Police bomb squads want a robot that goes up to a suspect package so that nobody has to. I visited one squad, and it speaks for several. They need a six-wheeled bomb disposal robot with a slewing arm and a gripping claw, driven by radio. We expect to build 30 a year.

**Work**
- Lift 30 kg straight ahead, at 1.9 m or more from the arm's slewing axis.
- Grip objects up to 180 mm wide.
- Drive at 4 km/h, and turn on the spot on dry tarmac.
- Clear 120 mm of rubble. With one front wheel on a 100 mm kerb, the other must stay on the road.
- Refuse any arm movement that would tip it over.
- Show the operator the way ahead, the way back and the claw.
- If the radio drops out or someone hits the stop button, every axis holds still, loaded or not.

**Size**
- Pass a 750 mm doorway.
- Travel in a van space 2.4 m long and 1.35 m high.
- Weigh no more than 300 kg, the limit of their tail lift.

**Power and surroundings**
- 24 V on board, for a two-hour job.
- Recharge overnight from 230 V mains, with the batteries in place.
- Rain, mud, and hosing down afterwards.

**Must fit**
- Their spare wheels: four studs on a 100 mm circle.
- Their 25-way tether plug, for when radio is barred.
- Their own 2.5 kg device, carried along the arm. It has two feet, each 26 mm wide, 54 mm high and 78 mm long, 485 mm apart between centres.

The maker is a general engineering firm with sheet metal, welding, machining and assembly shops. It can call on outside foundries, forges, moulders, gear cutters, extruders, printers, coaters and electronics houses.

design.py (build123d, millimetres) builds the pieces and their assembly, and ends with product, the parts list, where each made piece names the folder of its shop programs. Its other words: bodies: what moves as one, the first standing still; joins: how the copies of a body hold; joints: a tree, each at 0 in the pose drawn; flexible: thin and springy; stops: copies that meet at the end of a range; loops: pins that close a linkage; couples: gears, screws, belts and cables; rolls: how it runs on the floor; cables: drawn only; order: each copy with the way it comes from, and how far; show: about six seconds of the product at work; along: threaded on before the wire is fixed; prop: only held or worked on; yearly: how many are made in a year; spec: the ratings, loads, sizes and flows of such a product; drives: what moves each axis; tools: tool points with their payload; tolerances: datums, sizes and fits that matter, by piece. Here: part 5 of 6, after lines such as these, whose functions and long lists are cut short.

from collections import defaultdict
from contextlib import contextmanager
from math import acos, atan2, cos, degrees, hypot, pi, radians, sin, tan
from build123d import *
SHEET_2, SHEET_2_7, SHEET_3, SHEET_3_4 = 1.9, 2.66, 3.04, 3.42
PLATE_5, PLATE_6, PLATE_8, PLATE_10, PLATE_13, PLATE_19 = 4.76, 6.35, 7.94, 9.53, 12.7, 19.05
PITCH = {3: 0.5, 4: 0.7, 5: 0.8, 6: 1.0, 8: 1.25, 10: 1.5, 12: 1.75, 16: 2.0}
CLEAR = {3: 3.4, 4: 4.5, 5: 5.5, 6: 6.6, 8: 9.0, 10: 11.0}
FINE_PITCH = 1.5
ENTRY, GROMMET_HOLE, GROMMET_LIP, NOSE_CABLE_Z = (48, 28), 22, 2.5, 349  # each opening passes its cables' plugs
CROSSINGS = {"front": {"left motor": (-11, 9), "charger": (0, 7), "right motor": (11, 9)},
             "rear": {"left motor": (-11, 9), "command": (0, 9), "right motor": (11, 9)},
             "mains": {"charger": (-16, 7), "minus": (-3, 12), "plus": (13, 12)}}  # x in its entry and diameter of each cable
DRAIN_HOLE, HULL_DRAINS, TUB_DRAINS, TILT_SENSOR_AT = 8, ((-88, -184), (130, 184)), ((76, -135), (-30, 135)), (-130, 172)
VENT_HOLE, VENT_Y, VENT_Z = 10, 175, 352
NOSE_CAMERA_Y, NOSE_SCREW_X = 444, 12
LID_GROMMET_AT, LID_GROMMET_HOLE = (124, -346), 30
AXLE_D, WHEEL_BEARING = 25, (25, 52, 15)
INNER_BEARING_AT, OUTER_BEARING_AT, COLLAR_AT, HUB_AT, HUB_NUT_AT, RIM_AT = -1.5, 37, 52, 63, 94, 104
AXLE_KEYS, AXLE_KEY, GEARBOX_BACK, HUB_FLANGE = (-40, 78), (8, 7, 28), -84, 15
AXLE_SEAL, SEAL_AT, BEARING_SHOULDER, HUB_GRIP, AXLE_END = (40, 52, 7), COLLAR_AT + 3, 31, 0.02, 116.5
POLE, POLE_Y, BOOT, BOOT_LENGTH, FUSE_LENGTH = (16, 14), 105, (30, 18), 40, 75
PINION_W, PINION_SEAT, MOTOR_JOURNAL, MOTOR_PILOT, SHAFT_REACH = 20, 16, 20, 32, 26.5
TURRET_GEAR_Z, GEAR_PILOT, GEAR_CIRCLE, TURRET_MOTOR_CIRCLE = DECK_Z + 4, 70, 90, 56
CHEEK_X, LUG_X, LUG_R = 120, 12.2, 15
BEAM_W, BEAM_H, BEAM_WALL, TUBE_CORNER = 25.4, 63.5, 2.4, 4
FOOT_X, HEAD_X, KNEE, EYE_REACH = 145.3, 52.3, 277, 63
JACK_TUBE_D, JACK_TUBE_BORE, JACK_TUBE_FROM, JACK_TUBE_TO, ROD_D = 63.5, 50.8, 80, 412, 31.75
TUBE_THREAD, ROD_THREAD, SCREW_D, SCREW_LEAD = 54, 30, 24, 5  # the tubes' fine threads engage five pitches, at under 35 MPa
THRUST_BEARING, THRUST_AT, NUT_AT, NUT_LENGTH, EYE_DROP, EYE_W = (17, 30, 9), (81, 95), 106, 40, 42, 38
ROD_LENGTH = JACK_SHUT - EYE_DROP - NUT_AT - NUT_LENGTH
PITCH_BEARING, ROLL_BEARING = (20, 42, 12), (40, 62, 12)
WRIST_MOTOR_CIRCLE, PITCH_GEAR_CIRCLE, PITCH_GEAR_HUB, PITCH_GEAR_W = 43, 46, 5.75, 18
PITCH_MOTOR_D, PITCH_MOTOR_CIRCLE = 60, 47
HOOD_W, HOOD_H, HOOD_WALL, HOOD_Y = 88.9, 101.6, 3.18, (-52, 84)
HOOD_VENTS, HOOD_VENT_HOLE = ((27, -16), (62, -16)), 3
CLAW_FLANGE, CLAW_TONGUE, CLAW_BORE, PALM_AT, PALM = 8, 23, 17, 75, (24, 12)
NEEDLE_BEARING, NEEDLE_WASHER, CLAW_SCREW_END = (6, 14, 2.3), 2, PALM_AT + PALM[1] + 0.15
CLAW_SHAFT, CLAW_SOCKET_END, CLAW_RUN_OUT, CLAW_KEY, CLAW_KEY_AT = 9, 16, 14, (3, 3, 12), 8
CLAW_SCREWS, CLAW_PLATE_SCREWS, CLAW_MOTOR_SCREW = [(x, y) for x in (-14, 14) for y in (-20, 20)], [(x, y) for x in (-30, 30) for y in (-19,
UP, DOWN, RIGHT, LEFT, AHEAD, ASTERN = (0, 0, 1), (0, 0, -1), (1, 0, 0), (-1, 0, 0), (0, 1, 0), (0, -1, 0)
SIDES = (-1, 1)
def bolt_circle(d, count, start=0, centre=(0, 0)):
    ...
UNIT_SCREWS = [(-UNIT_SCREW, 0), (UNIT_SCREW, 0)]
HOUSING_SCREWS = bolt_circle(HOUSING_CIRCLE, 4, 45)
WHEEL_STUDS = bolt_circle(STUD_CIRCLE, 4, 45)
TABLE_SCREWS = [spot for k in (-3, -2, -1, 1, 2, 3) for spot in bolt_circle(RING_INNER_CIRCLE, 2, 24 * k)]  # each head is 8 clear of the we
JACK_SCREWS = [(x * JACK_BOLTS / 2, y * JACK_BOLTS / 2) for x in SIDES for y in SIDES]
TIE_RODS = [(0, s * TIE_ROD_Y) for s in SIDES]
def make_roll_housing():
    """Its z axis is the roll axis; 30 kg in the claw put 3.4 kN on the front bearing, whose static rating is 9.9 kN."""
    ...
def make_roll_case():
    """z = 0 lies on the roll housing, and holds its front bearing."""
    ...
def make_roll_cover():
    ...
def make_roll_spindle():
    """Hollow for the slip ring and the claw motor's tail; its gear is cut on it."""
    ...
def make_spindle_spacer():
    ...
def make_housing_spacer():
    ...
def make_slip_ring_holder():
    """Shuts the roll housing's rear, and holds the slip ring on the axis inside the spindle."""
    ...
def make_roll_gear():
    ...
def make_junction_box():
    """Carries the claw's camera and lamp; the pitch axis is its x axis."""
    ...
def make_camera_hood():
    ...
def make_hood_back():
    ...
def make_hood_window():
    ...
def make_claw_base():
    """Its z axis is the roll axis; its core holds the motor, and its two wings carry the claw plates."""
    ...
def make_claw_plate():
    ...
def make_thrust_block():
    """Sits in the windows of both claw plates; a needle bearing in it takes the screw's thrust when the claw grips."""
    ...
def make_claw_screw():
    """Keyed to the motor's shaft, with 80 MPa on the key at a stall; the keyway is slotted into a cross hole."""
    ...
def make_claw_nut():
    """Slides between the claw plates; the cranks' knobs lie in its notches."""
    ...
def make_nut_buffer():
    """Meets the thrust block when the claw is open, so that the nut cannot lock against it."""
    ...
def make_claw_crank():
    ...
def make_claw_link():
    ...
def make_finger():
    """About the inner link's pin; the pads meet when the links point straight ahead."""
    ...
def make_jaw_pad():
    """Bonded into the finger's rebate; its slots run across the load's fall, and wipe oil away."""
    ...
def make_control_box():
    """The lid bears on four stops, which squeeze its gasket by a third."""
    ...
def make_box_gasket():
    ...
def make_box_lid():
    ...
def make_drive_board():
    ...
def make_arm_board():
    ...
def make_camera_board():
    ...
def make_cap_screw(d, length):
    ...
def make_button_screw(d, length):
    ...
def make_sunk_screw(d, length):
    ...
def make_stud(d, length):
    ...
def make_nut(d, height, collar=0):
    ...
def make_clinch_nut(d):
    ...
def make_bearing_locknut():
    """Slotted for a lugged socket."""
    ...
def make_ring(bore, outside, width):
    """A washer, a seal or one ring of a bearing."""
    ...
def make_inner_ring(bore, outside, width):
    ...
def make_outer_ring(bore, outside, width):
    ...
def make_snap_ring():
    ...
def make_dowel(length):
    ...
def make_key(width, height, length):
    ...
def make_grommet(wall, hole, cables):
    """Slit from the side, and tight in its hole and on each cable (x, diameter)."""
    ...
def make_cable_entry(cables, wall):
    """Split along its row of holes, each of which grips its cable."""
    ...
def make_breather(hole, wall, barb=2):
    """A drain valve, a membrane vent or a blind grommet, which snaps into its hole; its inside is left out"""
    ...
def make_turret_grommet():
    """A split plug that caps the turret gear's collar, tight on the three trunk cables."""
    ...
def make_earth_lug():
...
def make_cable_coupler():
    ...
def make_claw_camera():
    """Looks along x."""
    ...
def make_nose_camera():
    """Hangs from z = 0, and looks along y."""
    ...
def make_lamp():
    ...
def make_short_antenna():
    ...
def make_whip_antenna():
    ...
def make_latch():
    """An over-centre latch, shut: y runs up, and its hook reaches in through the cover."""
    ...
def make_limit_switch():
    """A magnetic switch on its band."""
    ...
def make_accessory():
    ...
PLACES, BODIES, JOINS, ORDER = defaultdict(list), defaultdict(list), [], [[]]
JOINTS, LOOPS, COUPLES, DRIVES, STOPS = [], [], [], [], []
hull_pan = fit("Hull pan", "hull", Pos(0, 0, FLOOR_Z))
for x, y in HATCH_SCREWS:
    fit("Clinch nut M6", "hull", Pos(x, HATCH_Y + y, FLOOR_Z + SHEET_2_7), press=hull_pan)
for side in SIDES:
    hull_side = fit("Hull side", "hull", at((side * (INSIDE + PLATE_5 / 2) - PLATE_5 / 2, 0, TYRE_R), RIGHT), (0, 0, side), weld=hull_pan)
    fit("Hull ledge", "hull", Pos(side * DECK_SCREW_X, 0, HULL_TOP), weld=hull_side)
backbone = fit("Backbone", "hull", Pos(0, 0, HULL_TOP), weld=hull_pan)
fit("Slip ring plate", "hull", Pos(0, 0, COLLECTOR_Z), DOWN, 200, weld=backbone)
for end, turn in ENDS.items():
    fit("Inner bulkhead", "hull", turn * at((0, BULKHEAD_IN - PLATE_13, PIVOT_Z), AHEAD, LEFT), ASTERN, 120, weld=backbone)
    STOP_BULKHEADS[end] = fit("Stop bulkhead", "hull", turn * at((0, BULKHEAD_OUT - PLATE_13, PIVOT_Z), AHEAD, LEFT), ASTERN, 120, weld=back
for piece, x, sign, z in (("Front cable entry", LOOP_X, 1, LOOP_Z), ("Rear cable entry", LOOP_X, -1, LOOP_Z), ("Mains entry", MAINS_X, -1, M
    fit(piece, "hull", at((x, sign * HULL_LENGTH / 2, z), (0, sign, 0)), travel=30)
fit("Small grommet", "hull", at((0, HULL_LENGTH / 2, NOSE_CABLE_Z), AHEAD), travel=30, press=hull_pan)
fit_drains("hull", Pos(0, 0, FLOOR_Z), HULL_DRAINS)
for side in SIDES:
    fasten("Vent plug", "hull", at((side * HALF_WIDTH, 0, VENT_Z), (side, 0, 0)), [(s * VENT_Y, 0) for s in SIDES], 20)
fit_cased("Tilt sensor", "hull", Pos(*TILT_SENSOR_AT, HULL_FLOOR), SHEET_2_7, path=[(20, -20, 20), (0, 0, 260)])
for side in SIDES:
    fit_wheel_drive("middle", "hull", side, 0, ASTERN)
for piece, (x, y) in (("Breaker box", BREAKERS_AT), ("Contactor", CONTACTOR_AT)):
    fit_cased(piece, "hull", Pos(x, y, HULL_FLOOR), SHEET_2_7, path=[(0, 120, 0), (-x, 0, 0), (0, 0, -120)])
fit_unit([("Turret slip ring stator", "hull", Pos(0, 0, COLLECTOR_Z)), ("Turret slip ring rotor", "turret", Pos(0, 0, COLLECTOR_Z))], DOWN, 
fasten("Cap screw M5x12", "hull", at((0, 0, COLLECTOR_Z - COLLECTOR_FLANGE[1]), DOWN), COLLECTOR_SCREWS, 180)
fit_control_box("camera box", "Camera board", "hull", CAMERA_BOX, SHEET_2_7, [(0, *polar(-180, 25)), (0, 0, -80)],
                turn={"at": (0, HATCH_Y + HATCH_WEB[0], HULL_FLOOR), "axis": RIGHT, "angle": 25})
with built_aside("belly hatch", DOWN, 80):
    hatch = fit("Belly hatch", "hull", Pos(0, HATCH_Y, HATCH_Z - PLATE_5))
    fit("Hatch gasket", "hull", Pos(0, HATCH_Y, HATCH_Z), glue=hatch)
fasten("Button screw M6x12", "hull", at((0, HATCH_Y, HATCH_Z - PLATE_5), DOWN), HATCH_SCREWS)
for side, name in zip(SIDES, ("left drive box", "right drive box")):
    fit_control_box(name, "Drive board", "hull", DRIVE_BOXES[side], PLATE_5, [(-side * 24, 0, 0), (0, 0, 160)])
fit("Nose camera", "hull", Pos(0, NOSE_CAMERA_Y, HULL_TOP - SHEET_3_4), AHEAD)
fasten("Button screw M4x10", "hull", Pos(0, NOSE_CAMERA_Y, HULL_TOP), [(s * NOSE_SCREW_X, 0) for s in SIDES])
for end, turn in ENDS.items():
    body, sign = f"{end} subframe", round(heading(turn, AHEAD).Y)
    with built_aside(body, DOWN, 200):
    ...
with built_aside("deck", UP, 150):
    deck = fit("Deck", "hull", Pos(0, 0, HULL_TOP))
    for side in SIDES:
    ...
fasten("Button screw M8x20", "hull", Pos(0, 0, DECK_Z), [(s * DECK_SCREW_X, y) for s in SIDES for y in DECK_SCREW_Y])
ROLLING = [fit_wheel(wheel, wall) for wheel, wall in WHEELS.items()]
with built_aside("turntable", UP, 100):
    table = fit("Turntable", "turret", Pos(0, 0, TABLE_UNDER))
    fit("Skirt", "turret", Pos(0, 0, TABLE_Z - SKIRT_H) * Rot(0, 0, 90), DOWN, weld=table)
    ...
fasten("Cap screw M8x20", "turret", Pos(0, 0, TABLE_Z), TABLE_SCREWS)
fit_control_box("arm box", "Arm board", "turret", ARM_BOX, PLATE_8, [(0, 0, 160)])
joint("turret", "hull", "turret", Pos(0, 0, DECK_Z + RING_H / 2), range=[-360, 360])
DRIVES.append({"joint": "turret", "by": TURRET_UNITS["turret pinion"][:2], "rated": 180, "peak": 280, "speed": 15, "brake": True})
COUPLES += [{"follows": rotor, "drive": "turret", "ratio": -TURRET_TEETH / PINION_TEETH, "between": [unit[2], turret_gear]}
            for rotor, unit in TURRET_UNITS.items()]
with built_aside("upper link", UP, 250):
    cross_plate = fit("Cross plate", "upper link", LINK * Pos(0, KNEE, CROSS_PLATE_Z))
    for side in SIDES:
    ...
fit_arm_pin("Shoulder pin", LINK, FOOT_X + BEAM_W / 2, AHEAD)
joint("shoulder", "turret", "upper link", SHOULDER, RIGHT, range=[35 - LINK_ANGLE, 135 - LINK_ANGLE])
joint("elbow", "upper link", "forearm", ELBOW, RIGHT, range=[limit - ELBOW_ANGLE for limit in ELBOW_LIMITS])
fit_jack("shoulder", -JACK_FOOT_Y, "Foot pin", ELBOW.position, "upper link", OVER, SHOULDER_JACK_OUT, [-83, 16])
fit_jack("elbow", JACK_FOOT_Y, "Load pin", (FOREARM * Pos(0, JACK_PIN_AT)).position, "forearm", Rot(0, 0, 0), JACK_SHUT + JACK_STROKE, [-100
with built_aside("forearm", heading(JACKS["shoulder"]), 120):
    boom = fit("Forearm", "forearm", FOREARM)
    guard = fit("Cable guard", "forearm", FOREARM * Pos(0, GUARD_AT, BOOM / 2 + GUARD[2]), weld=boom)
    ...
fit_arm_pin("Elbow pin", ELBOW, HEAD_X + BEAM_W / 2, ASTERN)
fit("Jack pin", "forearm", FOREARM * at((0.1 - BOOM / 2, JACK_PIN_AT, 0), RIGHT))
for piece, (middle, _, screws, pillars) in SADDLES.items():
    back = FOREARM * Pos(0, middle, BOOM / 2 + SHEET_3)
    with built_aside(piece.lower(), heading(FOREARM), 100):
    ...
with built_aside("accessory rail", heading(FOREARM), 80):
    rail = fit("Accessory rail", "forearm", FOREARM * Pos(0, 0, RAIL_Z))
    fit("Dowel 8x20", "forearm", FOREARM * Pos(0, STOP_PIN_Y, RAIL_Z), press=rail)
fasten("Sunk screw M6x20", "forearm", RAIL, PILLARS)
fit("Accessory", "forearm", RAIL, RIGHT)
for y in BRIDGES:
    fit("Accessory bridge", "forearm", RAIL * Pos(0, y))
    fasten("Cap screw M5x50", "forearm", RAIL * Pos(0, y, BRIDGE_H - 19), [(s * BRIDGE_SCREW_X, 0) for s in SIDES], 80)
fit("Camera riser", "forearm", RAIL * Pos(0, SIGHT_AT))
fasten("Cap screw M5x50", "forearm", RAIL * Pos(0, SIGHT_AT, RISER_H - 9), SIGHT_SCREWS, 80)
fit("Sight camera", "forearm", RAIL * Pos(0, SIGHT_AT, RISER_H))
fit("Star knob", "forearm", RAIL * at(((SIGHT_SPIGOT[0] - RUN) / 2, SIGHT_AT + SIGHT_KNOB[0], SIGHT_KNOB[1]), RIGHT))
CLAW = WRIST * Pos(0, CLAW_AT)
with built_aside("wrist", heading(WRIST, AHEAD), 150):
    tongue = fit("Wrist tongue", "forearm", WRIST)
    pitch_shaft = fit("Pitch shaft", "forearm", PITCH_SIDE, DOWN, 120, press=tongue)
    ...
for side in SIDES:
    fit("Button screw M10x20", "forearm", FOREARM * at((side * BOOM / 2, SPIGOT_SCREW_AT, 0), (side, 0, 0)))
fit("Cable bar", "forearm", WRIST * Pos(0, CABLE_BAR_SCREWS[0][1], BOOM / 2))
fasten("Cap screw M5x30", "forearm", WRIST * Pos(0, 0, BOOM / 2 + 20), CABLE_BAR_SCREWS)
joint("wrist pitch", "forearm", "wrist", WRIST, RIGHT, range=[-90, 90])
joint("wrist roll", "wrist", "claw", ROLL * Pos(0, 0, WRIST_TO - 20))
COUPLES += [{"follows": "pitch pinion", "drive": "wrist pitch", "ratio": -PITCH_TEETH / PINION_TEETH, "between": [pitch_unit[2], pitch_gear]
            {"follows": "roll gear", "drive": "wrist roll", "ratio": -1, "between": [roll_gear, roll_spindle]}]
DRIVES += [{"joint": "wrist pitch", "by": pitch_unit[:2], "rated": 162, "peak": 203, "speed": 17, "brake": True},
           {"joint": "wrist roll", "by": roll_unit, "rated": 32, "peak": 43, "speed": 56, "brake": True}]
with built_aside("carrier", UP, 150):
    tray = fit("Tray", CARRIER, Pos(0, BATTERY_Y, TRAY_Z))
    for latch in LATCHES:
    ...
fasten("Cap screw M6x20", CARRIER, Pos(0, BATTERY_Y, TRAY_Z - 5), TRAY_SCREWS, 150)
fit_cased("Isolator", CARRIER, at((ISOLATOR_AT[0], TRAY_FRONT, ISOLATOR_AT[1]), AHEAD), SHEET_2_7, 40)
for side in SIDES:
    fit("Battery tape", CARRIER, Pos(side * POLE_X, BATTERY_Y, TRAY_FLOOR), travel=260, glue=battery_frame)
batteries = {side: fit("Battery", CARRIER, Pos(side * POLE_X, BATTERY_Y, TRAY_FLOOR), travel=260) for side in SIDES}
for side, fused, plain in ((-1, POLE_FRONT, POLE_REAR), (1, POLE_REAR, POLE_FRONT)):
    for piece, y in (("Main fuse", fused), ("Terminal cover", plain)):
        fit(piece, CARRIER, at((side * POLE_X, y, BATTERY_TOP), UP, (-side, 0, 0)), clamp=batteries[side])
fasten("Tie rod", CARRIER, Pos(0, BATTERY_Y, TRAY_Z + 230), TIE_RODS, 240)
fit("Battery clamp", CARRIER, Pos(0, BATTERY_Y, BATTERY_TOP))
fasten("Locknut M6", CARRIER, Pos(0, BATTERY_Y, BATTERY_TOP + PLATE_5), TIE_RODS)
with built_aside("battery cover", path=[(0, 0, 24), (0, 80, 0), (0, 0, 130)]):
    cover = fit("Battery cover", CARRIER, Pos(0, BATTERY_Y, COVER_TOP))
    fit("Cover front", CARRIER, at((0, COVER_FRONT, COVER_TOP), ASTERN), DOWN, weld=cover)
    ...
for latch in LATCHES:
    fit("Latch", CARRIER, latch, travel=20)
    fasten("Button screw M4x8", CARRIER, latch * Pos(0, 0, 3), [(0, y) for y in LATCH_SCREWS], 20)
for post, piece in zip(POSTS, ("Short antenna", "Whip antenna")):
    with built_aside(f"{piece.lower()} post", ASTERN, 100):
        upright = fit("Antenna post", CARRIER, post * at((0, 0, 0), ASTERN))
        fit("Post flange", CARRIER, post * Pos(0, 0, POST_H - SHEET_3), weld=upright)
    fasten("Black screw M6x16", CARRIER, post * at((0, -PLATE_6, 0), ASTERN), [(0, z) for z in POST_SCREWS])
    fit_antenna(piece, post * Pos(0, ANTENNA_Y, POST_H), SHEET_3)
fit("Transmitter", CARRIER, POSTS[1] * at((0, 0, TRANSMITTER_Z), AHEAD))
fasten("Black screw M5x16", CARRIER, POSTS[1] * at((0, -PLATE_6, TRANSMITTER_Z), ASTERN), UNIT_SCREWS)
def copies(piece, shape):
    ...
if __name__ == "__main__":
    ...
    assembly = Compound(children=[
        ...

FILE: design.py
        *copies("Roll housing", make_roll_housing()),  # Roll housing
        *copies("Roll case", make_roll_case()),  # Roll case
        *copies("Roll cover", make_roll_cover()),  # Roll cover
        *copies("Roll spindle", make_roll_spindle()),  # Roll spindle
        *copies("Spindle spacer", make_spindle_spacer()),  # Spindle spacer
        *copies("Housing spacer", make_housing_spacer()),  # Housing spacer
        *copies("Slip ring holder", make_slip_ring_holder()),  # Slip ring holder
        *copies("Roll gear", make_roll_gear()),  # Roll gear
        *copies("Junction box", make_junction_box()),  # Junction box
        *copies("Camera hood", make_camera_hood()),  # Camera hood
        *copies("Hood back", make_hood_back()),  # Hood back
        *copies("Hood window", make_hood_window()),  # Hood window
        *copies("Claw base", make_claw_base()),  # Claw base
        *copies("Claw plate", make_claw_plate()),  # Claw plate
        *copies("Thrust block", make_thrust_block()),  # Thrust block
        *copies("Claw screw", make_claw_screw()),  # Claw screw
        *copies("Claw nut", make_claw_nut()),  # Claw nut
        *copies("Nut buffer", make_nut_buffer()),  # Nut buffer
        *copies("Claw crank", make_claw_crank()),  # Claw crank
        *copies("Claw link", make_claw_link()),  # Claw link
        *copies("Finger", make_finger()),  # Finger
        *copies("Jaw pad", make_jaw_pad()),  # Jaw pad
        *copies("Control box", make_control_box()),  # Control box
        *copies("Box lid", make_box_lid()),  # Box lid
        *copies("Box gasket", make_box_gasket()),  # Box gasket
        *copies("Drive board", make_drive_board()),  # Drive board
        *copies("Arm board", make_arm_board()),  # Arm board
        *copies("Camera board", make_camera_board()),  # Camera board
        *copies("Tyre", make_tyre()),  # Tyre
        *copies("Rim", make_rim()),  # Rim
        *copies("Wheel gearmotor", make_wheel_gearmotor()),  # Wheel gearmotor
        *copies("Wheel gearmotor output", make_wheel_output()),  # Wheel gearmotor output
        *copies("Turret gearmotor", make_turret_gearmotor()),  # Turret gearmotor
        *copies("Turret gearmotor shaft", make_motor_shaft()),  # Turret gearmotor shaft
        *copies("Turret switch", make_turret_switch()),  # Turret switch
        *copies("Turret switch shaft", make_motor_shaft()),  # Turret switch shaft
        *copies("Slewing ring outer", make_slewing_outer()),  # Slewing ring outer
        *copies("Slewing ring inner", make_slewing_inner()),  # Slewing ring inner
        *copies("Jack gearmotor", make_jack_gearmotor()),  # Jack gearmotor
        *copies("Jack gearmotor output", make_jack_output()),  # Jack gearmotor output
        *copies("Lead screw", make_lead_screw()),  # Lead screw
        *copies("Lead nut", make_lead_nut()),  # Lead nut
        *copies("Thrust bearing seat", make_ring(18, 30, 6)),  # Thrust bearing seat
        *copies("Thrust bearing washer", make_ring(17, 29.6, 3)),  # Thrust bearing washer
        *copies("Limit switch", make_limit_switch()),  # Limit switch
        *copies("Elbow switch", make_elbow_switch()),  # Elbow switch
        *copies("Outlet box", make_outlet_box()),  # Outlet box
        *copies("Load pin", make_load_pin()),  # Load pin
        *copies("Tilt sensor", make_tilt_sensor()),  # Tilt sensor
        *copies("Rod wiper", make_ring(ROD_D, 40, 5)),  # Rod wiper
        *copies("Wrist gearmotor", make_wrist_gearmotor()),  # Wrist gearmotor
        *copies("Wrist gearmotor shaft", make_motor_shaft()),  # Wrist gearmotor shaft
        *copies("Pitch gearmotor", make_pitch_gearmotor()),  # Pitch gearmotor
        *copies("Pitch gearmotor shaft", make_motor_shaft()),  # Pitch gearmotor shaft
        *copies("Claw gearmotor", make_claw_gearmotor()),  # Claw gearmotor
        *copies("Claw gearmotor shaft", make_claw_shaft()),  # Claw gearmotor shaft
        *copies("Needle bearing washer", make_ring(*NEEDLE_BEARING[:2], NEEDLE_WASHER)),  # Needle bearing washer
        *copies("Needle bearing cage", make_ring(*NEEDLE_BEARING)),  # Needle bearing cage
        *copies("Slip ring rotor", make_slip_ring_rotor()),  # Slip ring rotor
        *copies("Slip ring stator", make_slip_ring_stator()),  # Slip ring stator
        *copies("Turret slip ring rotor", make_collector_rotor()),  # Turret slip ring rotor
        *copies("Turret slip ring stator", make_collector_stator()),  # Turret slip ring stator
        *copies("Bearing 6205 inner", make_inner_ring(*WHEEL_BEARING)),  # Bearing 6205 inner
        *copies("Bearing 6205 outer", make_outer_ring(*WHEEL_BEARING)),  # Bearing 6205 outer
        *copies("Bearing 6004 inner", make_inner_ring(*PITCH_BEARING)),  # Bearing 6004 inner
        *copies("Bearing 6004 outer", make_outer_ring(*PITCH_BEARING)),  # Bearing 6004 outer
        *copies("Bearing 6908 inner", make_inner_ring(*ROLL_BEARING)),  # Bearing 6908 inner
        *copies("Bearing 6908 outer", make_outer_ring(*ROLL_BEARING)),  # Bearing 6908 outer
        *copies("Axle seal", make_ring(*AXLE_SEAL)),  # Axle seal
        *copies("Port plug", make_port_plug()),  # Port plug
        *copies("Blanking plug", make_blanking_plug()),  # Blanking plug
        *copies("Gap pad", make_gap_pad()),  # Gap pad
        *copies("Snap ring", make_snap_ring()),  # Snap ring
        *copies("Hub cap", make_hub_cap()),  # Hub cap
        *copies("Buffer", make_buffer()),  # Buffer
        *copies("Front cable entry", make_cable_entry("front", SHEET_2_7)),  # Front cable entry
        *copies("Rear cable entry", make_cable_entry("rear", SHEET_2_7)),  # Rear cable entry
        *copies("Mains entry", make_cable_entry("mains", SHEET_2_7)),  # Mains entry
        *copies("Front lid entry", make_cable_entry("front", SHEET_3_4)),  # Front lid entry
        *copies("Rear lid entry", make_cable_entry("rear", SHEET_3_4)),  # Rear lid entry
        *copies("Blind grommet", make_breather(CLEAR[5], SHEET_2_7, 1)),  # Blind grommet
        *copies("Drain valve", make_breather(DRAIN_HOLE, SHEET_2_7)),  # Drain valve
        *copies("Vent plug", make_breather(VENT_HOLE, PLATE_5)),  # Vent plug
        *copies("Hood vent", make_breather(HOOD_VENT_HOLE, HOOD_WALL, 0.5)),  # Hood vent
        *copies("Small grommet", make_grommet(SHEET_2_7, GROMMET_HOLE, [(0, 5)])),  # Small grommet
        *copies("Lid grommet", make_grommet(SHEET_3_4, LID_GROMMET_HOLE, [CROSSINGS["rear"]["command"]])),  # Lid grommet
        *copies("Cover grommet", make_grommet(SHEET_2, GROMMET_HOLE, [(0, 2.5)])),  # Cover grommet
        *copies("Turret grommet", make_turret_grommet()),  # Turret grommet
        *copies("Battery", make_battery()),  # Battery
        *copies("Battery tape", make_battery_tape()),  # Battery tape
        *copies("Terminal cover", make_terminal_cover(BOOT_LENGTH)),  # Terminal cover
        *copies("Main fuse", make_terminal_cover(FUSE_LENGTH)),  # Main fuse
        *copies("Transformer", make_transformer()),  # Transformer
        *copies("Contactor", make_contactor()),  # Contactor
        *copies("Breaker box", make_breaker_box()),  # Breaker box
        *copies("Receiver", make_receiver()),  # Receiver
        *copies("Transmitter", make_transmitter()),  # Transmitter
        *copies("Stop button", make_stop_button()),  # Stop button
        *copies("Isolator", make_isolator()),  # Isolator
        *copies("Tether socket", make_socket()),  # Tether socket
        *copies("Charging inlet", make_socket()),  # Charging inlet
        *copies("Cable clip", make_cable_clip()),  # Cable clip
        *copies("Cable tie", make_cable_tie()),  # Cable tie
        *copies("Cable coupler", make_cable_coupler()),  # Cable coupler
        *copies("Star knob", make_star_knob()),  # Star knob
        *copies("Rear camera", make_rear_camera()),  # Rear camera
        *copies("Sight camera", make_sight_camera()),  # Sight camera
        *copies("Claw camera", make_claw_camera()),  # Claw camera
        *copies("Nose camera", make_nose_camera()),  # Nose camera
        *copies("Lamp", make_lamp()),  # Lamp
        *copies("Short antenna", make_short_antenna()),  # Short antenna
        *copies("Whip antenna", make_whip_antenna()),  # Whip antenna
        *copies("Connector", make_connector(16)),  # Connector
        *copies("Motor connector", make_connector(16)),  # Motor connector
        *copies("Power connector", make_connector(20, 22)),  # Power connector
        *copies("Arm power connector", make_connector(16)),  # Arm power connector
        *copies("17-way connector", make_large_connector()),  # 17-way connector
        *copies("6-way connector", make_large_connector()),  # 6-way connector
        *copies("Jack connector", make_large_connector()),  # Jack connector
        *copies("Latch", make_latch()),  # Latch
        *copies("Accessory", make_accessory()),  # Accessory
        *copies("Key 8x7x28", make_key(*AXLE_KEY)),  # Key 8x7x28
        *copies("Key 5x5x25", make_key(5, 5, 25)),  # Key 5x5x25
        *copies("Key 3x3x12", make_key(*CLAW_KEY)),  # Key 3x3x12
        *copies("Dowel 8x28", make_dowel(28)),  # Dowel 8x28
        *copies("Dowel 8x20", make_dowel(20)),  # Dowel 8x20
        *copies("Stud M10x30", make_stud(10, 30)),  # Stud M10x30
        *copies("Tie rod", make_stud(6, 230)),  # Tie rod
        *copies("Thin nut M8", make_nut(8, 4)),  # Thin nut M8
        *copies("Bearing locknut", make_bearing_locknut()),  # Bearing locknut
        *copies("Locknut M6", make_nut(6, 5.2, 1.8)),  # Locknut M6
        *copies("Locknut M10", make_nut(10, 8.4, 3)),  # Locknut M10
        *copies("Locknut M16", make_nut(16, 14.8, 4.8)),  # Locknut M16
        *copies("Low locknut M16", make_nut(16, 10.5, 5.5)),  # Low locknut M16
        *copies("Washer M10", make_ring(10.5, 20, 2)),  # Washer M10
        *copies("Washer M16", make_ring(17, 30, 3)),  # Washer M16
        *copies("Heavy washer M16", make_ring(17, 40, 6)),  # Heavy washer M16
        *copies("Large washer M5", make_ring(5.3, 15, 1.2)),  # Large washer M5
        *copies("Clinch nut M4", make_clinch_nut(4)),  # Clinch nut M4
        *copies("Clinch nut M6", make_clinch_nut(6)),  # Clinch nut M6
        *copies("Locknut M5", make_nut(5, 4.7, 1.5)),  # Locknut M5
        *copies("Large washer M10", make_ring(10.5, 30, 2.5)),  # Large washer M10
        *copies("Toothed washer M5", make_ring(5.3, 10, 0.6)),  # Toothed washer M5
        *copies("Earth lug", make_earth_lug()),  # Earth lug
        *copies("Black screw M5x16", make_button_screw(5, 16)),  # Black screw M5x16
        *copies("Black screw M6x12", make_button_screw(6, 12)),  # Black screw M6x12
        *copies("Black screw M6x16", make_button_screw(6, 16)),  # Black screw M6x16
        *copies("Bright screw M6x10", make_cap_screw(6, 10)),  # Bright screw M6x10
        *copies("Button screw M4x8", make_button_screw(4, 8)),  # Button screw M4x8
        *copies("Button screw M4x10", make_button_screw(4, 10)),  # Button screw M4x10
        *copies("Button screw M5x10", make_button_screw(5, 10)),  # Button screw M5x10
        *copies("Button screw M5x12", make_button_screw(5, 12)),  # Button screw M5x12
        *copies("Button screw M5x16", make_button_screw(5, 16)),  # Button screw M5x16
        *copies("Button screw M6x12", make_button_screw(6, 12)),  # Button screw M6x12
        *copies("Button screw M8x20", make_button_screw(8, 20)),  # Button screw M8x20
        *copies("Button screw M10x20", make_button_screw(10, 20)),  # Button screw M10x20
        *copies("Cap screw M3x8", make_cap_screw(3, 8)),  # Cap screw M3x8
        *copies("Cap screw M3x12", make_cap_screw(3, 12)),  # Cap screw M3x12
        *copies("Cap screw M4x16", make_cap_screw(4, 16)),  # Cap screw M4x16
        *copies("Cap screw M5x12", make_cap_screw(5, 12)),  # Cap screw M5x12
        *copies("Cap screw M5x16", make_cap_screw(5, 16)),  # Cap screw M5x16
        *copies("Cap screw M5x30", make_cap_screw(5, 30)),  # Cap screw M5x30
        *copies("Cap screw M5x50", make_cap_screw(5, 50)),  # Cap screw M5x50
        *copies("Cap screw M5x55", make_cap_screw(5, 55)),  # Cap screw M5x55
        *copies("Cap screw M5x70", make_cap_screw(5, 70)),  # Cap screw M5x70
        *copies("Cap screw M6x16", make_cap_screw(6, 16)),  # Cap screw M6x16
        *copies("Cap screw M6x20", make_cap_screw(6, 20)),  # Cap screw M6x20
        *copies("Cap screw M6x30", make_cap_screw(6, 30)),  # Cap screw M6x30
        *copies("Cap screw M6x40", make_cap_screw(6, 40)),  # Cap screw M6x40
        *copies("Cap screw M8x20", make_cap_screw(8, 20)),  # Cap screw M8x20
        *copies("Cap screw M8x30", make_cap_screw(8, 30)),  # Cap screw M8x30
        *copies("Cap screw M8x35", make_cap_screw(8, 35)),  # Cap screw M8x35
        *copies("Cap screw M10x20", make_cap_screw(10, 20)),  # Cap screw M10x20
        *copies("Sunk screw M3x10", make_sunk_screw(3, 10)),  # Sunk screw M3x10
        *copies("Sunk screw M6x20", make_sunk_screw(6, 20)),  # Sunk screw M6x20
    ])


# ---------------------------------------------------------------- The product

STEEL, STRONG_STEEL, TOUGH, BRONZE, ACETAL = "mild steel S235", "structural steel S355", "alloy steel 42CrMo4", "phosphor bronze", "acetal (POM)"
ALLOY, STRONG_ALLOY, SHEET_ALLOY = "aluminium 6061-T6", "aluminium 7075-T6", "aluminium 5052-H32"
YELLOW, BLACK, ZINC, BLACKENED = "#f2ae14 paint", "#1e1e21 paint", "zinc steel", "blackened steel"
ANODISED, BLACK_ANODISED, BLACK_PLASTIC, RUBBER = "anodised aluminium", "#232327 anodised", "black plastic", "black rubber"

WHEEL = "wheel: tubeless tractor tyre 3.50-8 on a pressed steel rim, 4 x 100"
WHEEL_MOTOR = "right-angle geared motor 24 V 450 W 4500 rpm, 75:1, hollow shaft 25, with spring-applied brake"
TURRET_MOTOR = "self-locking worm geared motor 24 V 100 W 3000 rpm, 240:1, with spring-applied brake, 60 Nm torque limiter and hardened spline shaft"
TURRET_SWITCH = "geared rotary limit switch for 15 turns, with two cams and a 10k multi-turn potentiometer"
SLEWING_RING = "sealed wire-race slewing ring bearing 210 x 300 x 37, its inner ring drilled to order"
JACK_MOTOR = "hypoid geared motor 24 V 300 W 3000 rpm, 25:1, hollow shaft 14, with spring-applied brake and absolute RS-485 encoder"
LEAD_SCREW = "lead screw set Tr24x5: rolled screw with machined end, bronze nut with switch magnet"
WRIST_MOTOR = "planetary geared motor 52 mm, 24 V 50 W 3000 rpm, 319:1, hardened spline shaft, spring-applied brake and multi-turn absolute RS-485 encoder"
PITCH_GEARMOTOR = ("planetary geared motor 60 mm, 24 V 70 W 3000 rpm, 256:1, 44 Nm rated and 70 Nm peak, hardened spline shaft in taper roller bearings for 4.5 kN, "
                   "spring-applied brake and multi-turn absolute RS-485 encoder")
CLAW_MOTOR = "planetary geared motor 32 mm, 24 V 30 W, 100 rpm, with a hardened keyed shaft of 9"
CLAW_BEARING = "needle thrust bearing AX 6 14 with its thick washer CP 2 6 14"
SLIP_RING = "sealed capsule slip ring 22 x 19, 6 ways of 2 A, three to each pole"
TURRET_SLIP_RING = "sealed flanged slip ring 79 x 95 with leads: 2 ways of 60 A, and 12 gold ways of 5 A for bus, video, 12 V and stop loop"


def thread(d, z0, z1, male=False, pitch=None, spot=(0, 0)):
    return {"male": male, "d": d, "pitch": pitch or PITCH[d], "from": [*spot, z0], "to": [*spot, z1]}


def tapped(d, spots, z0, z1):
    return [thread(d, z0, z1, spot=spot) for spot in spots]


def from_the_hull_out(joints, body="hull"):
    return [j for first in joints if first["on"] == body for j in (first, *from_the_hull_out(joints, first["moves"]))]


UNIT_THREADS, SOCKET_THREAD = tapped(5, UNIT_SCREWS, 0, 12), [thread(20, 0, -7, True, FINE_PITCH)]
GRIP = (CLAW * Pos(0, 245)).position

product = {
    "name": "Six-wheeled bomb disposal robot",
    "yearly": 30,
    "pieces": {
        "Hull pan": {"folder": "hull_pan", "material": STEEL, "finish": YELLOW},
        "Belly hatch": {"folder": "belly_hatch", "material": ALLOY, "finish": YELLOW},
        "Hatch gasket": {"folder": "hatch_gasket", "material": "rubber EPDM", "finish": RUBBER},
        "Hull side": {"folder": "hull_side", "material": STRONG_STEEL, "finish": YELLOW},
        "Hull ledge": {"folder": "hull_ledge", "material": STEEL, "finish": YELLOW},
        "Backbone": {"folder": "backbone", "material": STRONG_STEEL, "finish": YELLOW},
        "Slip ring plate": {"folder": "slip_ring_plate", "material": STRONG_STEEL, "finish": YELLOW},
        "Inner bulkhead": {"folder": "inner_bulkhead", "material": STEEL, "finish": YELLOW},
        "Stop bulkhead": {"folder": "stop_bulkhead", "material": STEEL, "finish": YELLOW},
        "Deck": {"folder": "deck", "material": ALLOY, "finish": YELLOW},
        "Deck lug": {"folder": "deck_lug", "material": ALLOY, "finish": YELLOW},
        "Tub pan": {"folder": "tub_pan", "material": STEEL, "finish": YELLOW},
        "Tub side": {"folder": "tub_side", "material": STRONG_STEEL, "finish": YELLOW},
        "Tub ledge": {"folder": "tub_ledge", "material": STEEL, "finish": YELLOW},
        "Front lid": {"folder": "front_lid", "material": STRONG_STEEL, "finish": YELLOW},
        "Rear lid": {"folder": "rear_lid", "material": STRONG_STEEL, "finish": YELLOW},
        "Keel": {"folder": "keel", "material": STRONG_STEEL, "finish": YELLOW},
        "Barrel": {"folder": "barrel", "material": STEEL, "finish": YELLOW},
        "Pivot bush": {"folder": "pivot_bush", "material": BRONZE},
        "Pivot pin": {"folder": "pivot_pin", "material": TOUGH, "finish": ZINC},
        "Bearing housing": {"folder": "bearing_housing", "material": ALLOY, "finish": BLACK_ANODISED},
        "Axle": {"folder": "axle", "material": "steel C45", "finish": BLACKENED, "threads": [thread(16, HUB_NUT_AT + 5, AXLE_END, True)]},
        "Inner spacer": {"folder": "inner_spacer", "material": STEEL, "finish": ZINC},
        "Outer spacer": {"folder": "outer_spacer", "material": ALLOY},
        "Hub": {"folder": "hub", "material": STRONG_ALLOY, "finish": ANODISED, "threads": tapped(10, WHEEL_STUDS, RIM_AT, RIM_AT - HUB_FLANGE)},
        "Tray": {"folder": "tray", "material": STRONG_STEEL, "finish": YELLOW},
        "Rear plate": {"folder": "rear_plate", "material": STRONG_STEEL, "finish": YELLOW},
        "Post stay": {"folder": "post_stay", "material": STRONG_STEEL, "finish": YELLOW},
        "Tray front": {"folder": "tray_front", "material": STEEL, "finish": YELLOW},
        "Tray rail": {"folder": "tray_rail", "material": STEEL, "finish": YELLOW},
        "Cover ledge": {"folder": "cover_ledge", "material": STEEL, "finish": YELLOW},
        "Battery frame": {"folder": "battery_frame", "material": STEEL, "finish": YELLOW, "threads": tapped(6, TIE_RODS, PLATE_6, 0)},
        "Battery cover": {"folder": "battery_cover", "material": SHEET_ALLOY, "finish": BLACK},
        "Cover front": {"folder": "cover_front", "material": SHEET_ALLOY, "finish": BLACK},
        "Antenna post": {"folder": "antenna_post", "material": ALLOY, "finish": BLACK},
        "Post flange": {"folder": "post_flange", "material": ALLOY, "finish": BLACK},
        "Battery clamp": {"folder": "battery_clamp", "material": STEEL, "finish": ZINC},
        "Turntable": {"folder": "turntable", "material": STRONG_STEEL, "finish": YELLOW},
        "Skirt": {"folder": "skirt", "material": STRONG_STEEL, "finish": YELLOW},
        "Right cheek": {"folder": "right_cheek", "material": STRONG_STEEL, "finish": YELLOW},
        "Left cheek": {"folder": "left_cheek", "material": STRONG_STEEL, "finish": YELLOW},
        "Jack lug": {"folder": "jack_lug", "material": STRONG_STEEL, "finish": YELLOW},
        "Table rib": {"folder": "table_rib", "material": STRONG_STEEL, "finish": YELLOW},
        "Pivot boss": {"folder": "pivot_boss", "material": STEEL, "finish": YELLOW},
        "Elbow boss": {"folder": "elbow_boss", "material": STEEL, "finish": YELLOW},
        "Arm bush": {"folder": "arm_bush", "material": BRONZE},
        "Turret gear": {"folder": "turret_gear", "material": TOUGH, "finish": BLACKENED},
        "Drive tube": {"folder": "drive_tube", "material": ALLOY, "finish": ANODISED},
        "Pinion": {"folder": "pinion", "material": TOUGH, "finish": BLACKENED},
        "Shoulder pin": {"folder": "shoulder_pin", "material": TOUGH, "finish": ZINC, "threads": [thread(16, 2 * FOOT_X + BEAM_W + 6, 2 * FOOT_X + BEAM_W + 25, True)]},
        "Elbow pin": {"folder": "elbow_pin", "material": TOUGH, "finish": ZINC, "threads": [thread(16, 2 * HEAD_X + BEAM_W + 6, 2 * HEAD_X + BEAM_W + 35, True)]},
        "Beam eye": {"folder": "beam_eye", "material": STEEL, "finish": YELLOW},
        "Lower beam": {"folder": "lower_beam", "material": STEEL, "finish": YELLOW},
        "Upper beam": {"folder": "upper_beam", "material": STEEL, "finish": YELLOW},
        "Cross plate": {"folder": "cross_plate", "material": STEEL, "finish": YELLOW},
        "Jack foot": {"folder": "jack_foot", "material": STRONG_ALLOY, "finish": BLACK_ANODISED},
        "Foot bush": {"folder": "foot_bush", "material": BRONZE},
        "Foot pin": {"folder": "foot_pin", "material": TOUGH, "finish": ZINC},
        "Bearing carrier": {"folder": "bearing_carrier", "material": ALLOY, "finish": BLACK_ANODISED, "threads": [thread(TUBE_THREAD, JACK_TUBE_FROM + 4, JACK_TUBE_FROM + 14, True, FINE_PITCH)]},
        "Jack tube": {"folder": "jack_tube", "material": ALLOY, "finish": BLACK_ANODISED, "threads": [thread(TUBE_THREAD, z, z + 18, False, FINE_PITCH) for z in (0, JACK_TUBE_TO - JACK_TUBE_FROM - 18)]},
        "Jack cap": {"folder": "jack_cap", "material": ACETAL, "finish": BLACK_PLASTIC, "threads": [thread(TUBE_THREAD, -12, -4, True, FINE_PITCH)]},
        "Jack rod": {"folder": "jack_rod", "material": "stainless steel 304", "threads": [thread(ROD_THREAD, z, z + 8, True, FINE_PITCH) for z in (-11, ROD_LENGTH + 3)]},
        "Rod eye": {"folder": "rod_eye", "material": STRONG_ALLOY, "finish": BLACK_ANODISED, "threads": [thread(ROD_THREAD, -EYE_DROP, 14 - EYE_DROP, False, FINE_PITCH)]},
        "Eye bush": {"folder": "eye_bush", "material": BRONZE},
        "Jack pin": {"folder": "jack_pin", "material": TOUGH, "finish": ZINC},
        "Eye spacer": {"folder": "eye_spacer", "material": STRONG_STEEL, "finish": YELLOW},
        "Forearm": {"folder": "forearm", "material": STRONG_STEEL, "finish": YELLOW},
        "Weld nut": {"folder": "weld_nut", "material": STEEL, "finish": YELLOW},
        "Cable guard": {"folder": "cable_guard", "material": STEEL, "finish": YELLOW},
        "Rear saddle": {"folder": "rear_saddle", "material": STEEL, "finish": BLACK},
        "Front saddle": {"folder": "front_saddle", "material": STEEL, "finish": BLACK},
        "Pillar": {"folder": "pillar", "material": STEEL, "finish": BLACK},
        "Accessory rail": {"folder": "accessory_rail", "material": ALLOY, "finish": BLACK_ANODISED},
        "Accessory bridge": {"folder": "accessory_bridge", "material": ALLOY, "finish": BLACK_ANODISED},
        "Camera riser": {"folder": "camera_riser", "material": ACETAL, "finish": BLACK_PLASTIC},
        "Wrist tongue": {"folder": "wrist_tongue", "material": ALLOY, "finish": YELLOW},
        "Cable bar": {"folder": "cable_bar", "material": ALLOY, "finish": YELLOW},
        "Pitch shaft": {"folder": "pitch_shaft", "material": TOUGH, "finish": BLACKENED},
        "Pitch gear": {"folder": "pitch_gear", "material": TOUGH, "finish": BLACKENED},
        "Pitch case": {"folder": "pitch_case", "material": ALLOY, "finish": BLACK_ANODISED},
        "Pitch cover": {"folder": "pitch_cover", "material": ALLOY, "finish": BLACK_ANODISED},
        "Wrist cheek": {"folder": "wrist_cheek", "material": ALLOY, "finish": BLACK_ANODISED},
        "Roll housing": {"folder": "roll_housing", "material": ALLOY, "finish": BLACK_ANODISED},
        "Roll case": {"folder": "roll_case", "material": ALLOY, "finish": BLACK_ANODISED},
        "Roll cover": {"folder": "roll_cover", "material": ALLOY, "finish": BLACK_ANODISED},
        "Roll spindle": {"folder": "roll_spindle", "material": TOUGH, "finish": BLACKENED},
        "Spindle spacer": {"folder": "spindle_spacer", "material": ALLOY},
        "Housing spacer": {"folder": "housing_spacer", "material": ALLOY},
        "Slip ring holder": {"folder": "slip_ring_holder", "material": ALLOY, "finish": BLACK_ANODISED},
        "Roll gear": {"folder": "roll_gear", "material": TOUGH, "finish": BLACKENED},
        "Junction box": {"folder": "junction_box", "material": ALLOY, "finish": YELLOW},
        "Camera hood": {"folder": "camera_hood", "material": ALLOY, "finish": YELLOW},
        "Hood back": {"folder": "hood_back", "material": ALLOY, "finish": YELLOW},
        "Hood window": {"folder": "hood_window", "material": "acrylic", "finish": "clear"},
        "Claw base": {"folder": "claw_base", "material": STRONG_ALLOY, "finish": ANODISED},
        "Claw plate": {"folder": "claw_plate", "material": STRONG_ALLOY, "finish": ANODISED},
        "Thrust block": {"folder": "thrust_block", "material": BRONZE},
        "Claw screw": {"folder": "claw_screw", "material": TOUGH, "finish": BLACKENED, "threads": [thread(10, CLAW_TONGUE, PALM_AT, True), thread(5, CLAW_SCREW_END + 1.5, CLAW_SCREW_END + 8.5, True)]},
        "Claw nut": {"folder": "claw_nut", "material": BRONZE, "threads": [thread(10, -12, 12)]},
        "Nut buffer": {"folder": "nut_buffer", "material": "rubber NBR", "finish": RUBBER},
        "Claw crank": {"folder": "claw_crank", "material": STRONG_STEEL, "finish": ZINC},
        "Claw link": {"folder": "claw_link", "material": STRONG_STEEL, "finish": ZINC},
        "Finger": {"folder": "finger", "material": STRONG_ALLOY, "finish": ANODISED},
        "Jaw pad": {"folder": "jaw_pad", "material": "rubber NBR", "finish": RUBBER},
        "Control box": {"folder": "control_box", "material": ALLOY, "finish": BLACK_ANODISED},
        "Box lid": {"folder": "box_lid", "material": ALLOY, "finish": BLACK_ANODISED},
        "Box gasket": {"folder": "box_gasket", "material": "foam", "finish": RUBBER},
        "Drive board": {"folder": "drive_board", "material": "FR4", "finish": "green plastic"},
        "Arm board": {"folder": "arm_board", "material": "FR4", "finish": "green plastic"},
        "Camera board": {"folder": "camera_board", "material": "FR4", "finish": "green plastic"},
        "Tyre": {"bought": WHEEL, "finish": RUBBER, "grams": 2300, "material": "rubber NR"},
        "Rim": {"bought": WHEEL, "finish": YELLOW, "grams": 1300, "material": STEEL},
        "Wheel gearmotor": {"bought": WHEEL_MOTOR, "finish": BLACK, "grams": 4800, "material": ALLOY,
            "threads": tapped(8, HOUSING_SCREWS, -PLATE_5, -PLATE_5 - 18)},
        "Wheel gearmotor output": {"bought": WHEEL_MOTOR, "finish": "steel", "grams": 300, "material": STEEL},
        "Turret gearmotor": {"bought": TURRET_MOTOR, "finish": BLACK, "grams": 3200, "material": ALLOY,
            "threads": tapped(6, bolt_circle(TURRET_MOTOR_CIRCLE, 4, 45), 0, -13)},
        "Turret gearmotor shaft": {"bought": TURRET_MOTOR, "finish": "steel", "grams": 80, "material": TOUGH,
            "threads": [thread(5, PINION_SEAT - 0.5, 3)]},
        "Turret switch": {"bought": TURRET_SWITCH, "finish": "grey plastic", "grams": 300, "material": ALLOY,
            "threads": tapped(6, bolt_circle(TURRET_MOTOR_CIRCLE, 4, 45), 0, -13)},
        "Turret switch shaft": {"bought": TURRET_SWITCH, "finish": "steel", "grams": 80, "material": STEEL, "threads": [thread(5, PINION_SEAT - 0.5, 3)]},
        "Slewing ring outer": {"bought": SLEWING_RING, "finish": "dark grey paint", "grams": 1900, "material": ALLOY},
        "Slewing ring inner": {"bought": SLEWING_RING, "finish": "dark grey paint", "grams": 1600, "material": ALLOY,
            "threads": tapped(8, TABLE_SCREWS, RING_H, RING_H - 18)},
        "Jack gearmotor": {"bought": JACK_MOTOR, "finish": BLACK, "grams": 3500, "material": ALLOY,
            "threads": tapped(6, JACK_SCREWS, 25, 11) + tapped(6, JACK_SCREWS, -25, -11)},
        "Jack gearmotor output": {"bought": JACK_MOTOR, "finish": "steel", "grams": 110, "material": STEEL},
        "Lead screw": {"bought": LEAD_SCREW, "finish": "steel", "grams": 950, "material": "steel C45",
            "threads": [thread(17, 71, THRUST_AT[0] + 2, True, 1)]},
        "Lead nut": {"bought": LEAD_SCREW, "finish": "bronze", "grams": 400, "material": BRONZE,
            "threads": [thread(ROD_THREAD, NUT_LENGTH, NUT_LENGTH - 12, False, FINE_PITCH)]},
        "Thrust bearing seat": {"bought": "thrust ball bearing 51103", "finish": "steel", "grams": 16, "material": "bearing steel 100Cr6"},
        "Thrust bearing washer": {"bought": "thrust ball bearing 51103", "finish": "steel", "grams": 9, "material": "bearing steel 100Cr6"},
        "Limit switch": {"bought": "magnetic cylinder switch 24 V with band clip", "finish": BLACK_PLASTIC, "grams": 20},
        "Elbow switch": {"bought": "flat inductive proximity switch 24 V, 3 mm, break contact, IP67", "finish": BLACK_PLASTIC, "grams": 10},
        "Outlet box": {"bought": "sealed four-port distribution box 24 V 4 A with M8 sockets", "finish": BLACK_PLASTIC, "grams": 60},
        "Load pin": {"bought": "two-axis load measuring pin 16 mm with keeper flag, 15 kN, 24 V, RS-485", "finish": "steel", "grams": 120, "material": "stainless steel 420",
            "threads": [thread(10, 2 * (LUG_X + PLATE_8) + 3, 2 * (LUG_X + PLATE_8) + 16, True)]},
        "Tilt sensor": {"bought": "sealed two-axis inclinometer 24 V 0.5 W, RS-485", "finish": BLACK_PLASTIC, "grams": 70, "threads": UNIT_THREADS},
        "Rod wiper": {"bought": "rod wiper 31.75 x 40 x 5", "finish": RUBBER, "grams": 4, "material": "rubber NBR"},
        "Wrist gearmotor": {"bought": WRIST_MOTOR, "finish": BLACK, "grams": 1050, "material": STEEL,
            "threads": tapped(4, bolt_circle(WRIST_MOTOR_CIRCLE, 4, 45), 0, -9)},
        "Wrist gearmotor shaft": {"bought": WRIST_MOTOR, "finish": "steel", "grams": 80, "material": TOUGH, "threads": [thread(5, PINION_SEAT - 0.5, 3)]},

        "Pitch gearmotor": {"bought": PITCH_GEARMOTOR, "finish": BLACK, "grams": 1450, "material": STEEL,
            "threads": tapped(5, bolt_circle(PITCH_MOTOR_CIRCLE, 4, 45), 0, -11)},
        "Pitch gearmotor shaft": {"bought": PITCH_GEARMOTOR, "finish": "steel", "grams": 80, "material": TOUGH, "threads": [thread(5, PINION_SEAT - 0.5, 3)]},
        "Claw gearmotor": {"bought": CLAW_MOTOR, "finish": "steel", "grams": 300, "material": STEEL,
            "threads": tapped(3, [(s * CLAW_MOTOR_SCREW, 0) for s in SIDES], 0, -7)},
        "Claw gearmotor shaft": {"bought": CLAW_MOTOR, "finish": "steel", "grams": 12, "material": TOUGH},
        "Needle bearing washer": {"bought": CLAW_BEARING, "finish": "steel", "grams": 2, "material": "bearing steel 100Cr6"},
        "Needle bearing cage": {"bought": CLAW_BEARING, "finish": "steel", "grams": 2, "material": "bearing steel 100Cr6"},
        "Slip ring rotor": {"bought": SLIP_RING, "finish": "brass", "grams": 4},
        "Slip ring stator": {"bought": SLIP_RING, "finish": BLACK_PLASTIC, "grams": 12},
        "Turret slip ring rotor": {"bought": TURRET_SLIP_RING, "finish": ANODISED, "grams": 450, "material": ALLOY},
        "Turret slip ring stator": {"bought": TURRET_SLIP_RING, "finish": BLACK_ANODISED, "grams": 550, "material": ALLOY},
        "Bearing 6205 inner": {"bought": "BEARING 6205"},
        "Bearing 6205 outer": {"bought": "BEARING 6205"},
        "Bearing 6004 inner": {"bought": "BEARING 6004"},
        "Bearing 6004 outer": {"bought": "BEARING 6004"},
        "Bearing 6908 inner": {"bought": "ball bearing 6908-2RS, 40 x 62 x 12", "finish": "steel", "grams": 42, "material": "bearing steel 100Cr6"},
        "Bearing 6908 outer": {"bought": "ball bearing 6908-2RS, 40 x 62 x 12", "finish": "steel", "grams": 72, "material": "bearing steel 100Cr6"},
        "Axle seal": {"bought": "radial shaft seal DIN 3760 40 x 52 x 7", "finish": RUBBER, "grams": 12, "material": "rubber NBR"},
        "Port plug": {"bought": "sealed screw plug M16 x 1.5", "finish": BLACK_PLASTIC, "grams": 3, "material": "PA6",
            "threads": [thread(16, 0, -7, True, FINE_PITCH)]},
        "Blanking plug": {"bought": "rubber blanking plug for a hole of 8", "finish": YELLOW, "grams": 0.4, "material": "rubber EPDM"},
        "Gap pad": {"bought": "soft self-adhesive thermal gap pad 90 x 90 x 7, 3 W/mK", "finish": "grey plastic", "grams": 140, "material": "silicone"},
        "Snap ring": {"bought": "retaining ring SW 40 for shafts", "finish": BLACKENED, "grams": 4, "material": "spring steel", "flexible": True},
        "Hub cap": {"bought": "rubber dust cap for a 42 bore", "finish": RUBBER, "grams": 10, "material": "rubber NBR"},
        "Buffer": {"bought": "rubber buffer 25 x 15 with M6 stud", "finish": RUBBER, "grams": 18, "material": "rubber NR",
            "threads": [thread(6, 0, -12, True)]},
        "Front cable entry": {"bought": "split rubber cable entry grommet 48 x 28, IP65, for a wall of 2.7 and cables of 9, 7 and 9", "finish": RUBBER, "grams": 10, "material": "rubber EPDM"},
        "Rear cable entry": {"bought": "split rubber cable entry grommet 48 x 28, IP65, for a wall of 2.7 and cables of 9, 9 and 9", "finish": RUBBER, "grams": 10, "material": "rubber EPDM"},
        "Mains entry": {"bought": "split rubber cable entry grommet 48 x 28, IP65, for a wall of 2.7 and cables of 7, 12 and 12", "finish": RUBBER, "grams": 10, "material": "rubber EPDM"},
        "Front lid entry": {"bought": "split rubber cable entry grommet 48 x 28, IP65, for a wall of 3.4 and cables of 9, 7 and 9", "finish": RUBBER, "grams": 10, "material": "rubber EPDM"},
        "Rear lid entry": {"bought": "split rubber cable entry grommet 48 x 28, IP65, for a wall of 3.4 and cables of 9, 9 and 9", "finish": RUBBER, "grams": 10, "material": "rubber EPDM"},
        "Blind grommet": {"bought": "blind rubber grommet for a hole of 5.5", "finish": RUBBER, "grams": 0.3, "material": "rubber EPDM"},
        "Drain valve": {"bought": "one-way rubber drain grommet for a hole of 8", "finish": RUBBER, "grams": 0.5, "material": "rubber EPDM"},
        "Vent plug": {"bought": "rubber vent grommet with membrane, for a hole of 10", "finish": RUBBER, "grams": 1, "material": "rubber EPDM"},
        "Hood vent": {"bought": "rubber vent grommet with membrane, for a hole of 3", "finish": YELLOW, "grams": 0.1, "material": "rubber EPDM"},
        "Small grommet": {"bought": "slit sealing grommet 22 for a cable of 5", "finish": RUBBER, "grams": 4, "material": "rubber EPDM"},
        "Lid grommet": {"bought": "slit sealing grommet 30 for a cable of 9", "finish": RUBBER, "grams": 6, "material": "rubber EPDM"},
        "Cover grommet": {"bought": "slit sealing grommet 22 for a cable of 2.5", "finish": RUBBER, "grams": 4, "material": "rubber EPDM"},
        "Turret grommet": {"bought": "split sealing grommet for a 60 bore and three cables", "finish": RUBBER, "grams": 30, "material": "rubber EPDM"},
        "Battery": {"bought": "lead-acid AGM battery 12 V 70 Ah", "finish": "dark grey plastic", "grams": 22000},
        "Battery tape": {"bought": "self-adhesive closed-cell foam tape 6 x 3.2", "finish": RUBBER, "grams": 3, "material": "foam"},
        "Terminal cover": {"bought": "battery terminal clamp for 35 mm2 in a rigid insulating cover", "finish": BLACK_PLASTIC, "grams": 45},
        "Main fuse": {"bought": "battery terminal clamp with 200 A fuse in a rigid insulating cover", "finish": "#c0281e plastic", "grams": 90},
        "Transformer": {"bought": "potted IP67 toroidal transformer with rectifier and charge regulator, 230 V to 28 V 300 VA, with thermal fuse and drive-inhibit contact",
            "finish": BLACK_PLASTIC, "grams": 2900, "threads": UNIT_THREADS},
        "Contactor": {"bought": "main contactor 24 V 200 A with coil suppressor", "finish": BLACK_PLASTIC, "grams": 550, "threads": UNIT_THREADS},
        "Breaker box": {"bought": "sealed distribution box with bus bars, terminals and self-resetting breakers, 32 V: 2 x 90 A, 60 A, 15 A, 10 A", "finish": BLACK_PLASTIC, "grams": 350,
            "threads": UNIT_THREADS},
        "Receiver": {"bought": "radio command receiver and decoder 24 V 3 W, RS-485, with through sockets and an 8 A watchdog relay in series with its stop button's socket",
            "finish": "dark grey paint", "grams": 300, "material": ALLOY, "threads": UNIT_THREADS},
        "Transmitter": {"bought": "video transmitter 12 V 10 W", "finish": BLACK, "grams": 450, "material": ALLOY, "threads": UNIT_THREADS},
        "Stop button": {"bought": "latching emergency stop button in its box, 24 V 6 A", "finish": "#c0281e plastic", "grams": 150,
            "threads": UNIT_THREADS},
        "Isolator": {"bought": "sealed two-pole key battery isolator switch 24 V 250 A, with a 15 A fused charging tap on its battery side", "finish": BLACK_PLASTIC, "grams": 300,
            "threads": UNIT_THREADS},
        "Tether socket": {"bought": "25-way tether socket in its box", "finish": BLACK, "grams": 200, "material": ALLOY, "threads": UNIT_THREADS},
        "Charging inlet": {"bought": "capped mains inlet with switch and 3 A fuse, in its box", "finish": BLACK_PLASTIC, "grams": 120,
            "threads": UNIT_THREADS},
        "Cable clip": {"bought": "nylon P-clip for two cables", "finish": BLACK_PLASTIC, "grams": 2, "material": "PA6"},
        "Cable tie": {"bought": "push-mount cable tie for a hole of 5", "finish": "grey plastic", "grams": 1, "material": "PA6"},
        "Cable coupler": {"bought": "sealed in-line M8 sensor plug and socket, on their cable", "finish": "chrome", "grams": 8, "material": "brass C360"},
        "Star knob": {"bought": "star knob DIN 6336 L 50 with stud M10x20", "finish": BLACK_PLASTIC, "grams": 45, "threads": [thread(10, 0, 20, True)]},
        "Rear camera": {"bought": "sealed reversing camera 12 V 2 W on a swivel foot", "finish": "#8a93a3 paint", "grams": 350, "material": ALLOY,
            "threads": UNIT_THREADS},
        "Sight camera": {"bought": "sealed zoom camera 12 V 5 W, RS-485", "finish": BLACK, "grams": 650, "material": ALLOY},
        "Claw camera": {"bought": "colour block camera 12 V 4 W", "finish": BLACK, "grams": 300, "material": ALLOY, "threads": UNIT_THREADS},
        "Nose camera": {"bought": "sealed wide-angle camera 12 V 2 W", "finish": BLACK, "grams": 60, "material": ALLOY,
            "threads": tapped(4, [(s * NOSE_SCREW_X, 0) for s in SIDES], 0, -9)},
        "Lamp": {"bought": "sealed LED lamp 12 V 3 W with M16 stud", "finish": BLACK, "grams": 80, "material": ALLOY,
            "threads": [thread(16, 0, -8, True, FINE_PITCH)]},
        "Short antenna": {"bought": "antenna 50 ohm, 150 long, with threaded base", "finish": BLACK_PLASTIC, "grams": 30,
            "threads": [thread(8, 0, -12, True)]},
        "Whip antenna": {"bought": "whip antenna 50 ohm, 270 long, with threaded base", "finish": BLACK_PLASTIC, "grams": 50,
            "threads": [thread(8, 0, -12, True)]},
        "Connector": {"bought": "sealed circular connector: M16 x 1.5 panel socket with keyed plug, up to 12 contacts of 3 A, or hybrid insert with two of 30 A",
            "finish": BLACK, "grams": 30, "material": "brass C360", "threads": [thread(16, 0, -7, True, FINE_PITCH)]},
        "Motor connector": {"bought": "sealed hybrid connector, 2 contacts of 8 A and 6 of 2 A: M16 x 1.5 panel socket with keyed plug",
            "finish": "chrome", "grams": 30, "material": "brass C360", "threads": [thread(16, 0, -7, True, FINE_PITCH)]},
        "Power connector": {"bought": "sealed single-pole connector 120 A, 6 mm contact for 16 mm2: M20 x 1.5 panel socket with plug keyed to its pole",
            "finish": BLACK, "grams": 50, "material": "brass C360", "threads": SOCKET_THREAD},
        "Arm power connector": {"bought": "sealed single-pole connector 120 A, 6 mm contact for 10 mm2: M16 x 1.5 panel socket with plug keyed to its pole",
            "finish": BLACK, "grams": 40, "material": "brass C360", "threads": [thread(16, 0, -7, True, FINE_PITCH)]},
        "17-way connector": {"bought": "sealed M23 connector, 17 contacts of 8 A: M20 x 1.5 panel socket with keyed plug",
            "finish": BLACK, "grams": 100, "material": "brass C360", "threads": SOCKET_THREAD},
        "6-way connector": {"bought": "sealed M23 connector, 6 contacts of 20 A: M20 x 1.5 panel socket with keyed plug",
            "finish": BLACK, "grams": 100, "material": "brass C360", "threads": SOCKET_THREAD},
        "Jack connector": {"bought": "sealed M23 hybrid connector, 2 contacts of 30 A and 7 of 3 A: M20 x 1.5 panel socket with keyed plug",
            "finish": BLACK, "grams": 100, "material": "brass C360", "threads": SOCKET_THREAD},
        "Latch": {"bought": "over-centre latch with hook", "finish": ZINC, "grams": 45, "material": STEEL},
        "Accessory": {"bought": "accessory supplied by the user", "finish": BLACK, "grams": 2500, "prop": True},
        "Key 8x7x28": {"bought": "parallel key DIN 6885 A 8x7x28", "finish": "steel", "grams": 12, "material": "steel C45"},
        "Key 5x5x25": {"bought": "parallel key DIN 6885 A 5x5x25", "finish": "steel", "grams": 5, "material": "steel C45"},
        "Key 3x3x12": {"bought": "parallel key DIN 6885 A 3x3x12", "finish": "steel", "grams": 1, "material": "steel C45"},
        "Dowel 8x28": {"bought": "ISO2338 8x28"},
        "Dowel 8x20": {"bought": "ISO2338 8x20"},
        "Stud M10x30": {"bought": "ROD M10x30", "finish": ZINC},
        "Tie rod": {"bought": "ROD M6x230"},
        "Thin nut M8": {"bought": "ISO4035 M8"},
        "Bearing locknut": {"bought": "self-locking slotted bearing locknut GUK M17x1 with nylon insert", "finish": ZINC, "grams": 20, "material": STEEL,
            "threads": [thread(17, 0, 7.6, False, 1)]},
        "Locknut M6": {"bought": "ISO7040 M6"},
        "Locknut M10": {"bought": "ISO7040 M10", "finish": ZINC},
        "Locknut M16": {"bought": "ISO7040 M16"},
        "Low locknut M16": {"bought": "low locknut DIN 985 M16, class 10", "finish": ZINC, "grams": 34, "material": "steel C45", "threads": [thread(16, 0, 10.5)]},
        "Washer M10": {"bought": "ISO7089 M10"},
        "Washer M16": {"bought": "ISO7089 M16"},
        "Heavy washer M16": {"bought": "heavy washer DIN 7349 M16, 17 x 40 x 6", "finish": BLACKENED, "grams": 48, "material": "steel C45"},
        "Large washer M5": {"bought": "large washer ISO 7093 M5", "finish": ZINC, "grams": 1, "material": STEEL},
        "Clinch nut M4": {"bought": "CLINCH M4"},
        "Clinch nut M6": {"bought": "CLINCH M6"},
        "Locknut M5": {"bought": "ISO7040 M5"},
        "Large washer M10": {"bought": "large washer ISO 7093 M10", "finish": ZINC, "grams": 12, "material": STEEL},
        "Toothed washer M5": {"bought": "toothed lock washer DIN 6798 A M5", "finish": ZINC, "grams": 0.3, "material": "spring steel"},
        "Earth lug": {"bought": "crimp ring lug M5 for 1.5 mm2", "finish": "tin", "grams": 1, "material": "copper"},
        "Black screw M5x16": {"bought": "ISO7380 M5x16", "finish": BLACKENED},
        "Black screw M6x12": {"bought": "ISO7380 M6x12", "finish": BLACKENED},
        "Black screw M6x16": {"bought": "ISO7380 M6x16", "finish": BLACKENED},
        "Bright screw M6x10": {"bought": "ISO4762 M6x10", "finish": ZINC},
        "Button screw M4x8": {"bought": "ISO7380 M4x8"},
        "Button screw M4x10": {"bought": "ISO7380 M4x10"},
        "Button screw M5x10": {"bought": "ISO7380 M5x10"},
        "Button screw M5x12": {"bought": "ISO7380 M5x12"},
        "Button screw M5x16": {"bought": "ISO7380 M5x16"},
        "Button screw M6x12": {"bought": "ISO7380 M6x12"},
        "Button screw M8x20": {"bought": "ISO7380 M8x20"},
        "Button screw M10x20": {"bought": "ISO7380 M10x20"},
        "Cap screw M3x8": {"bought": "ISO4762 M3x8"},
        "Cap screw M3x12": {"bought": "ISO4762 M3x12"},
        "Cap screw M4x16": {"bought": "ISO4762 M4x16"},
        "Cap screw M5x12": {"bought": "ISO4762 M5x12"},
        "Cap screw M5x16": {"bought": "ISO4762 M5x16"},
        "Cap screw M5x30": {"bought": "ISO4762 M5x30"},
        "Cap screw M5x50": {"bought": "ISO4762 M5x50"},
        "Cap screw M5x55": {"bought": "ISO4762 M5x55"},
        "Cap screw M5x70": {"bought": "ISO4762 M5x70"},
        "Cap screw M6x16": {"bought": "ISO4762 M6x16"},
        "Cap screw M6x20": {"bought": "ISO4762 M6x20"},
        "Cap screw M6x30": {"bought": "ISO4762 M6x30"},
        "Cap screw M6x40": {"bought": "ISO4762 M6x40"},
        "Cap screw M8x20": {"bought": "ISO4762 M8x20"},
        "Cap screw M8x30": {"bought": "ISO4762 M8x30"},
        "Cap screw M8x35": {"bought": "ISO4762 M8x35"},
        "Cap screw M10x20": {"bought": "ISO4762 M10x20"},
        "Sunk screw M3x10": {"bought": "ISO10642 M3x10"},
        "Sunk screw M6x20": {"bought": "ISO10642 M6x20"},
    },
    "bodies": BODIES,
    "joins": JOINS,
    "joints": from_the_hull_out(JOINTS),
    "stops": STOPS,
    "loops": LOOPS,
    "couples": COUPLES,
    "drives": DRIVES,
    "rolls": {"along": AHEAD, "wheels": ROLLING},
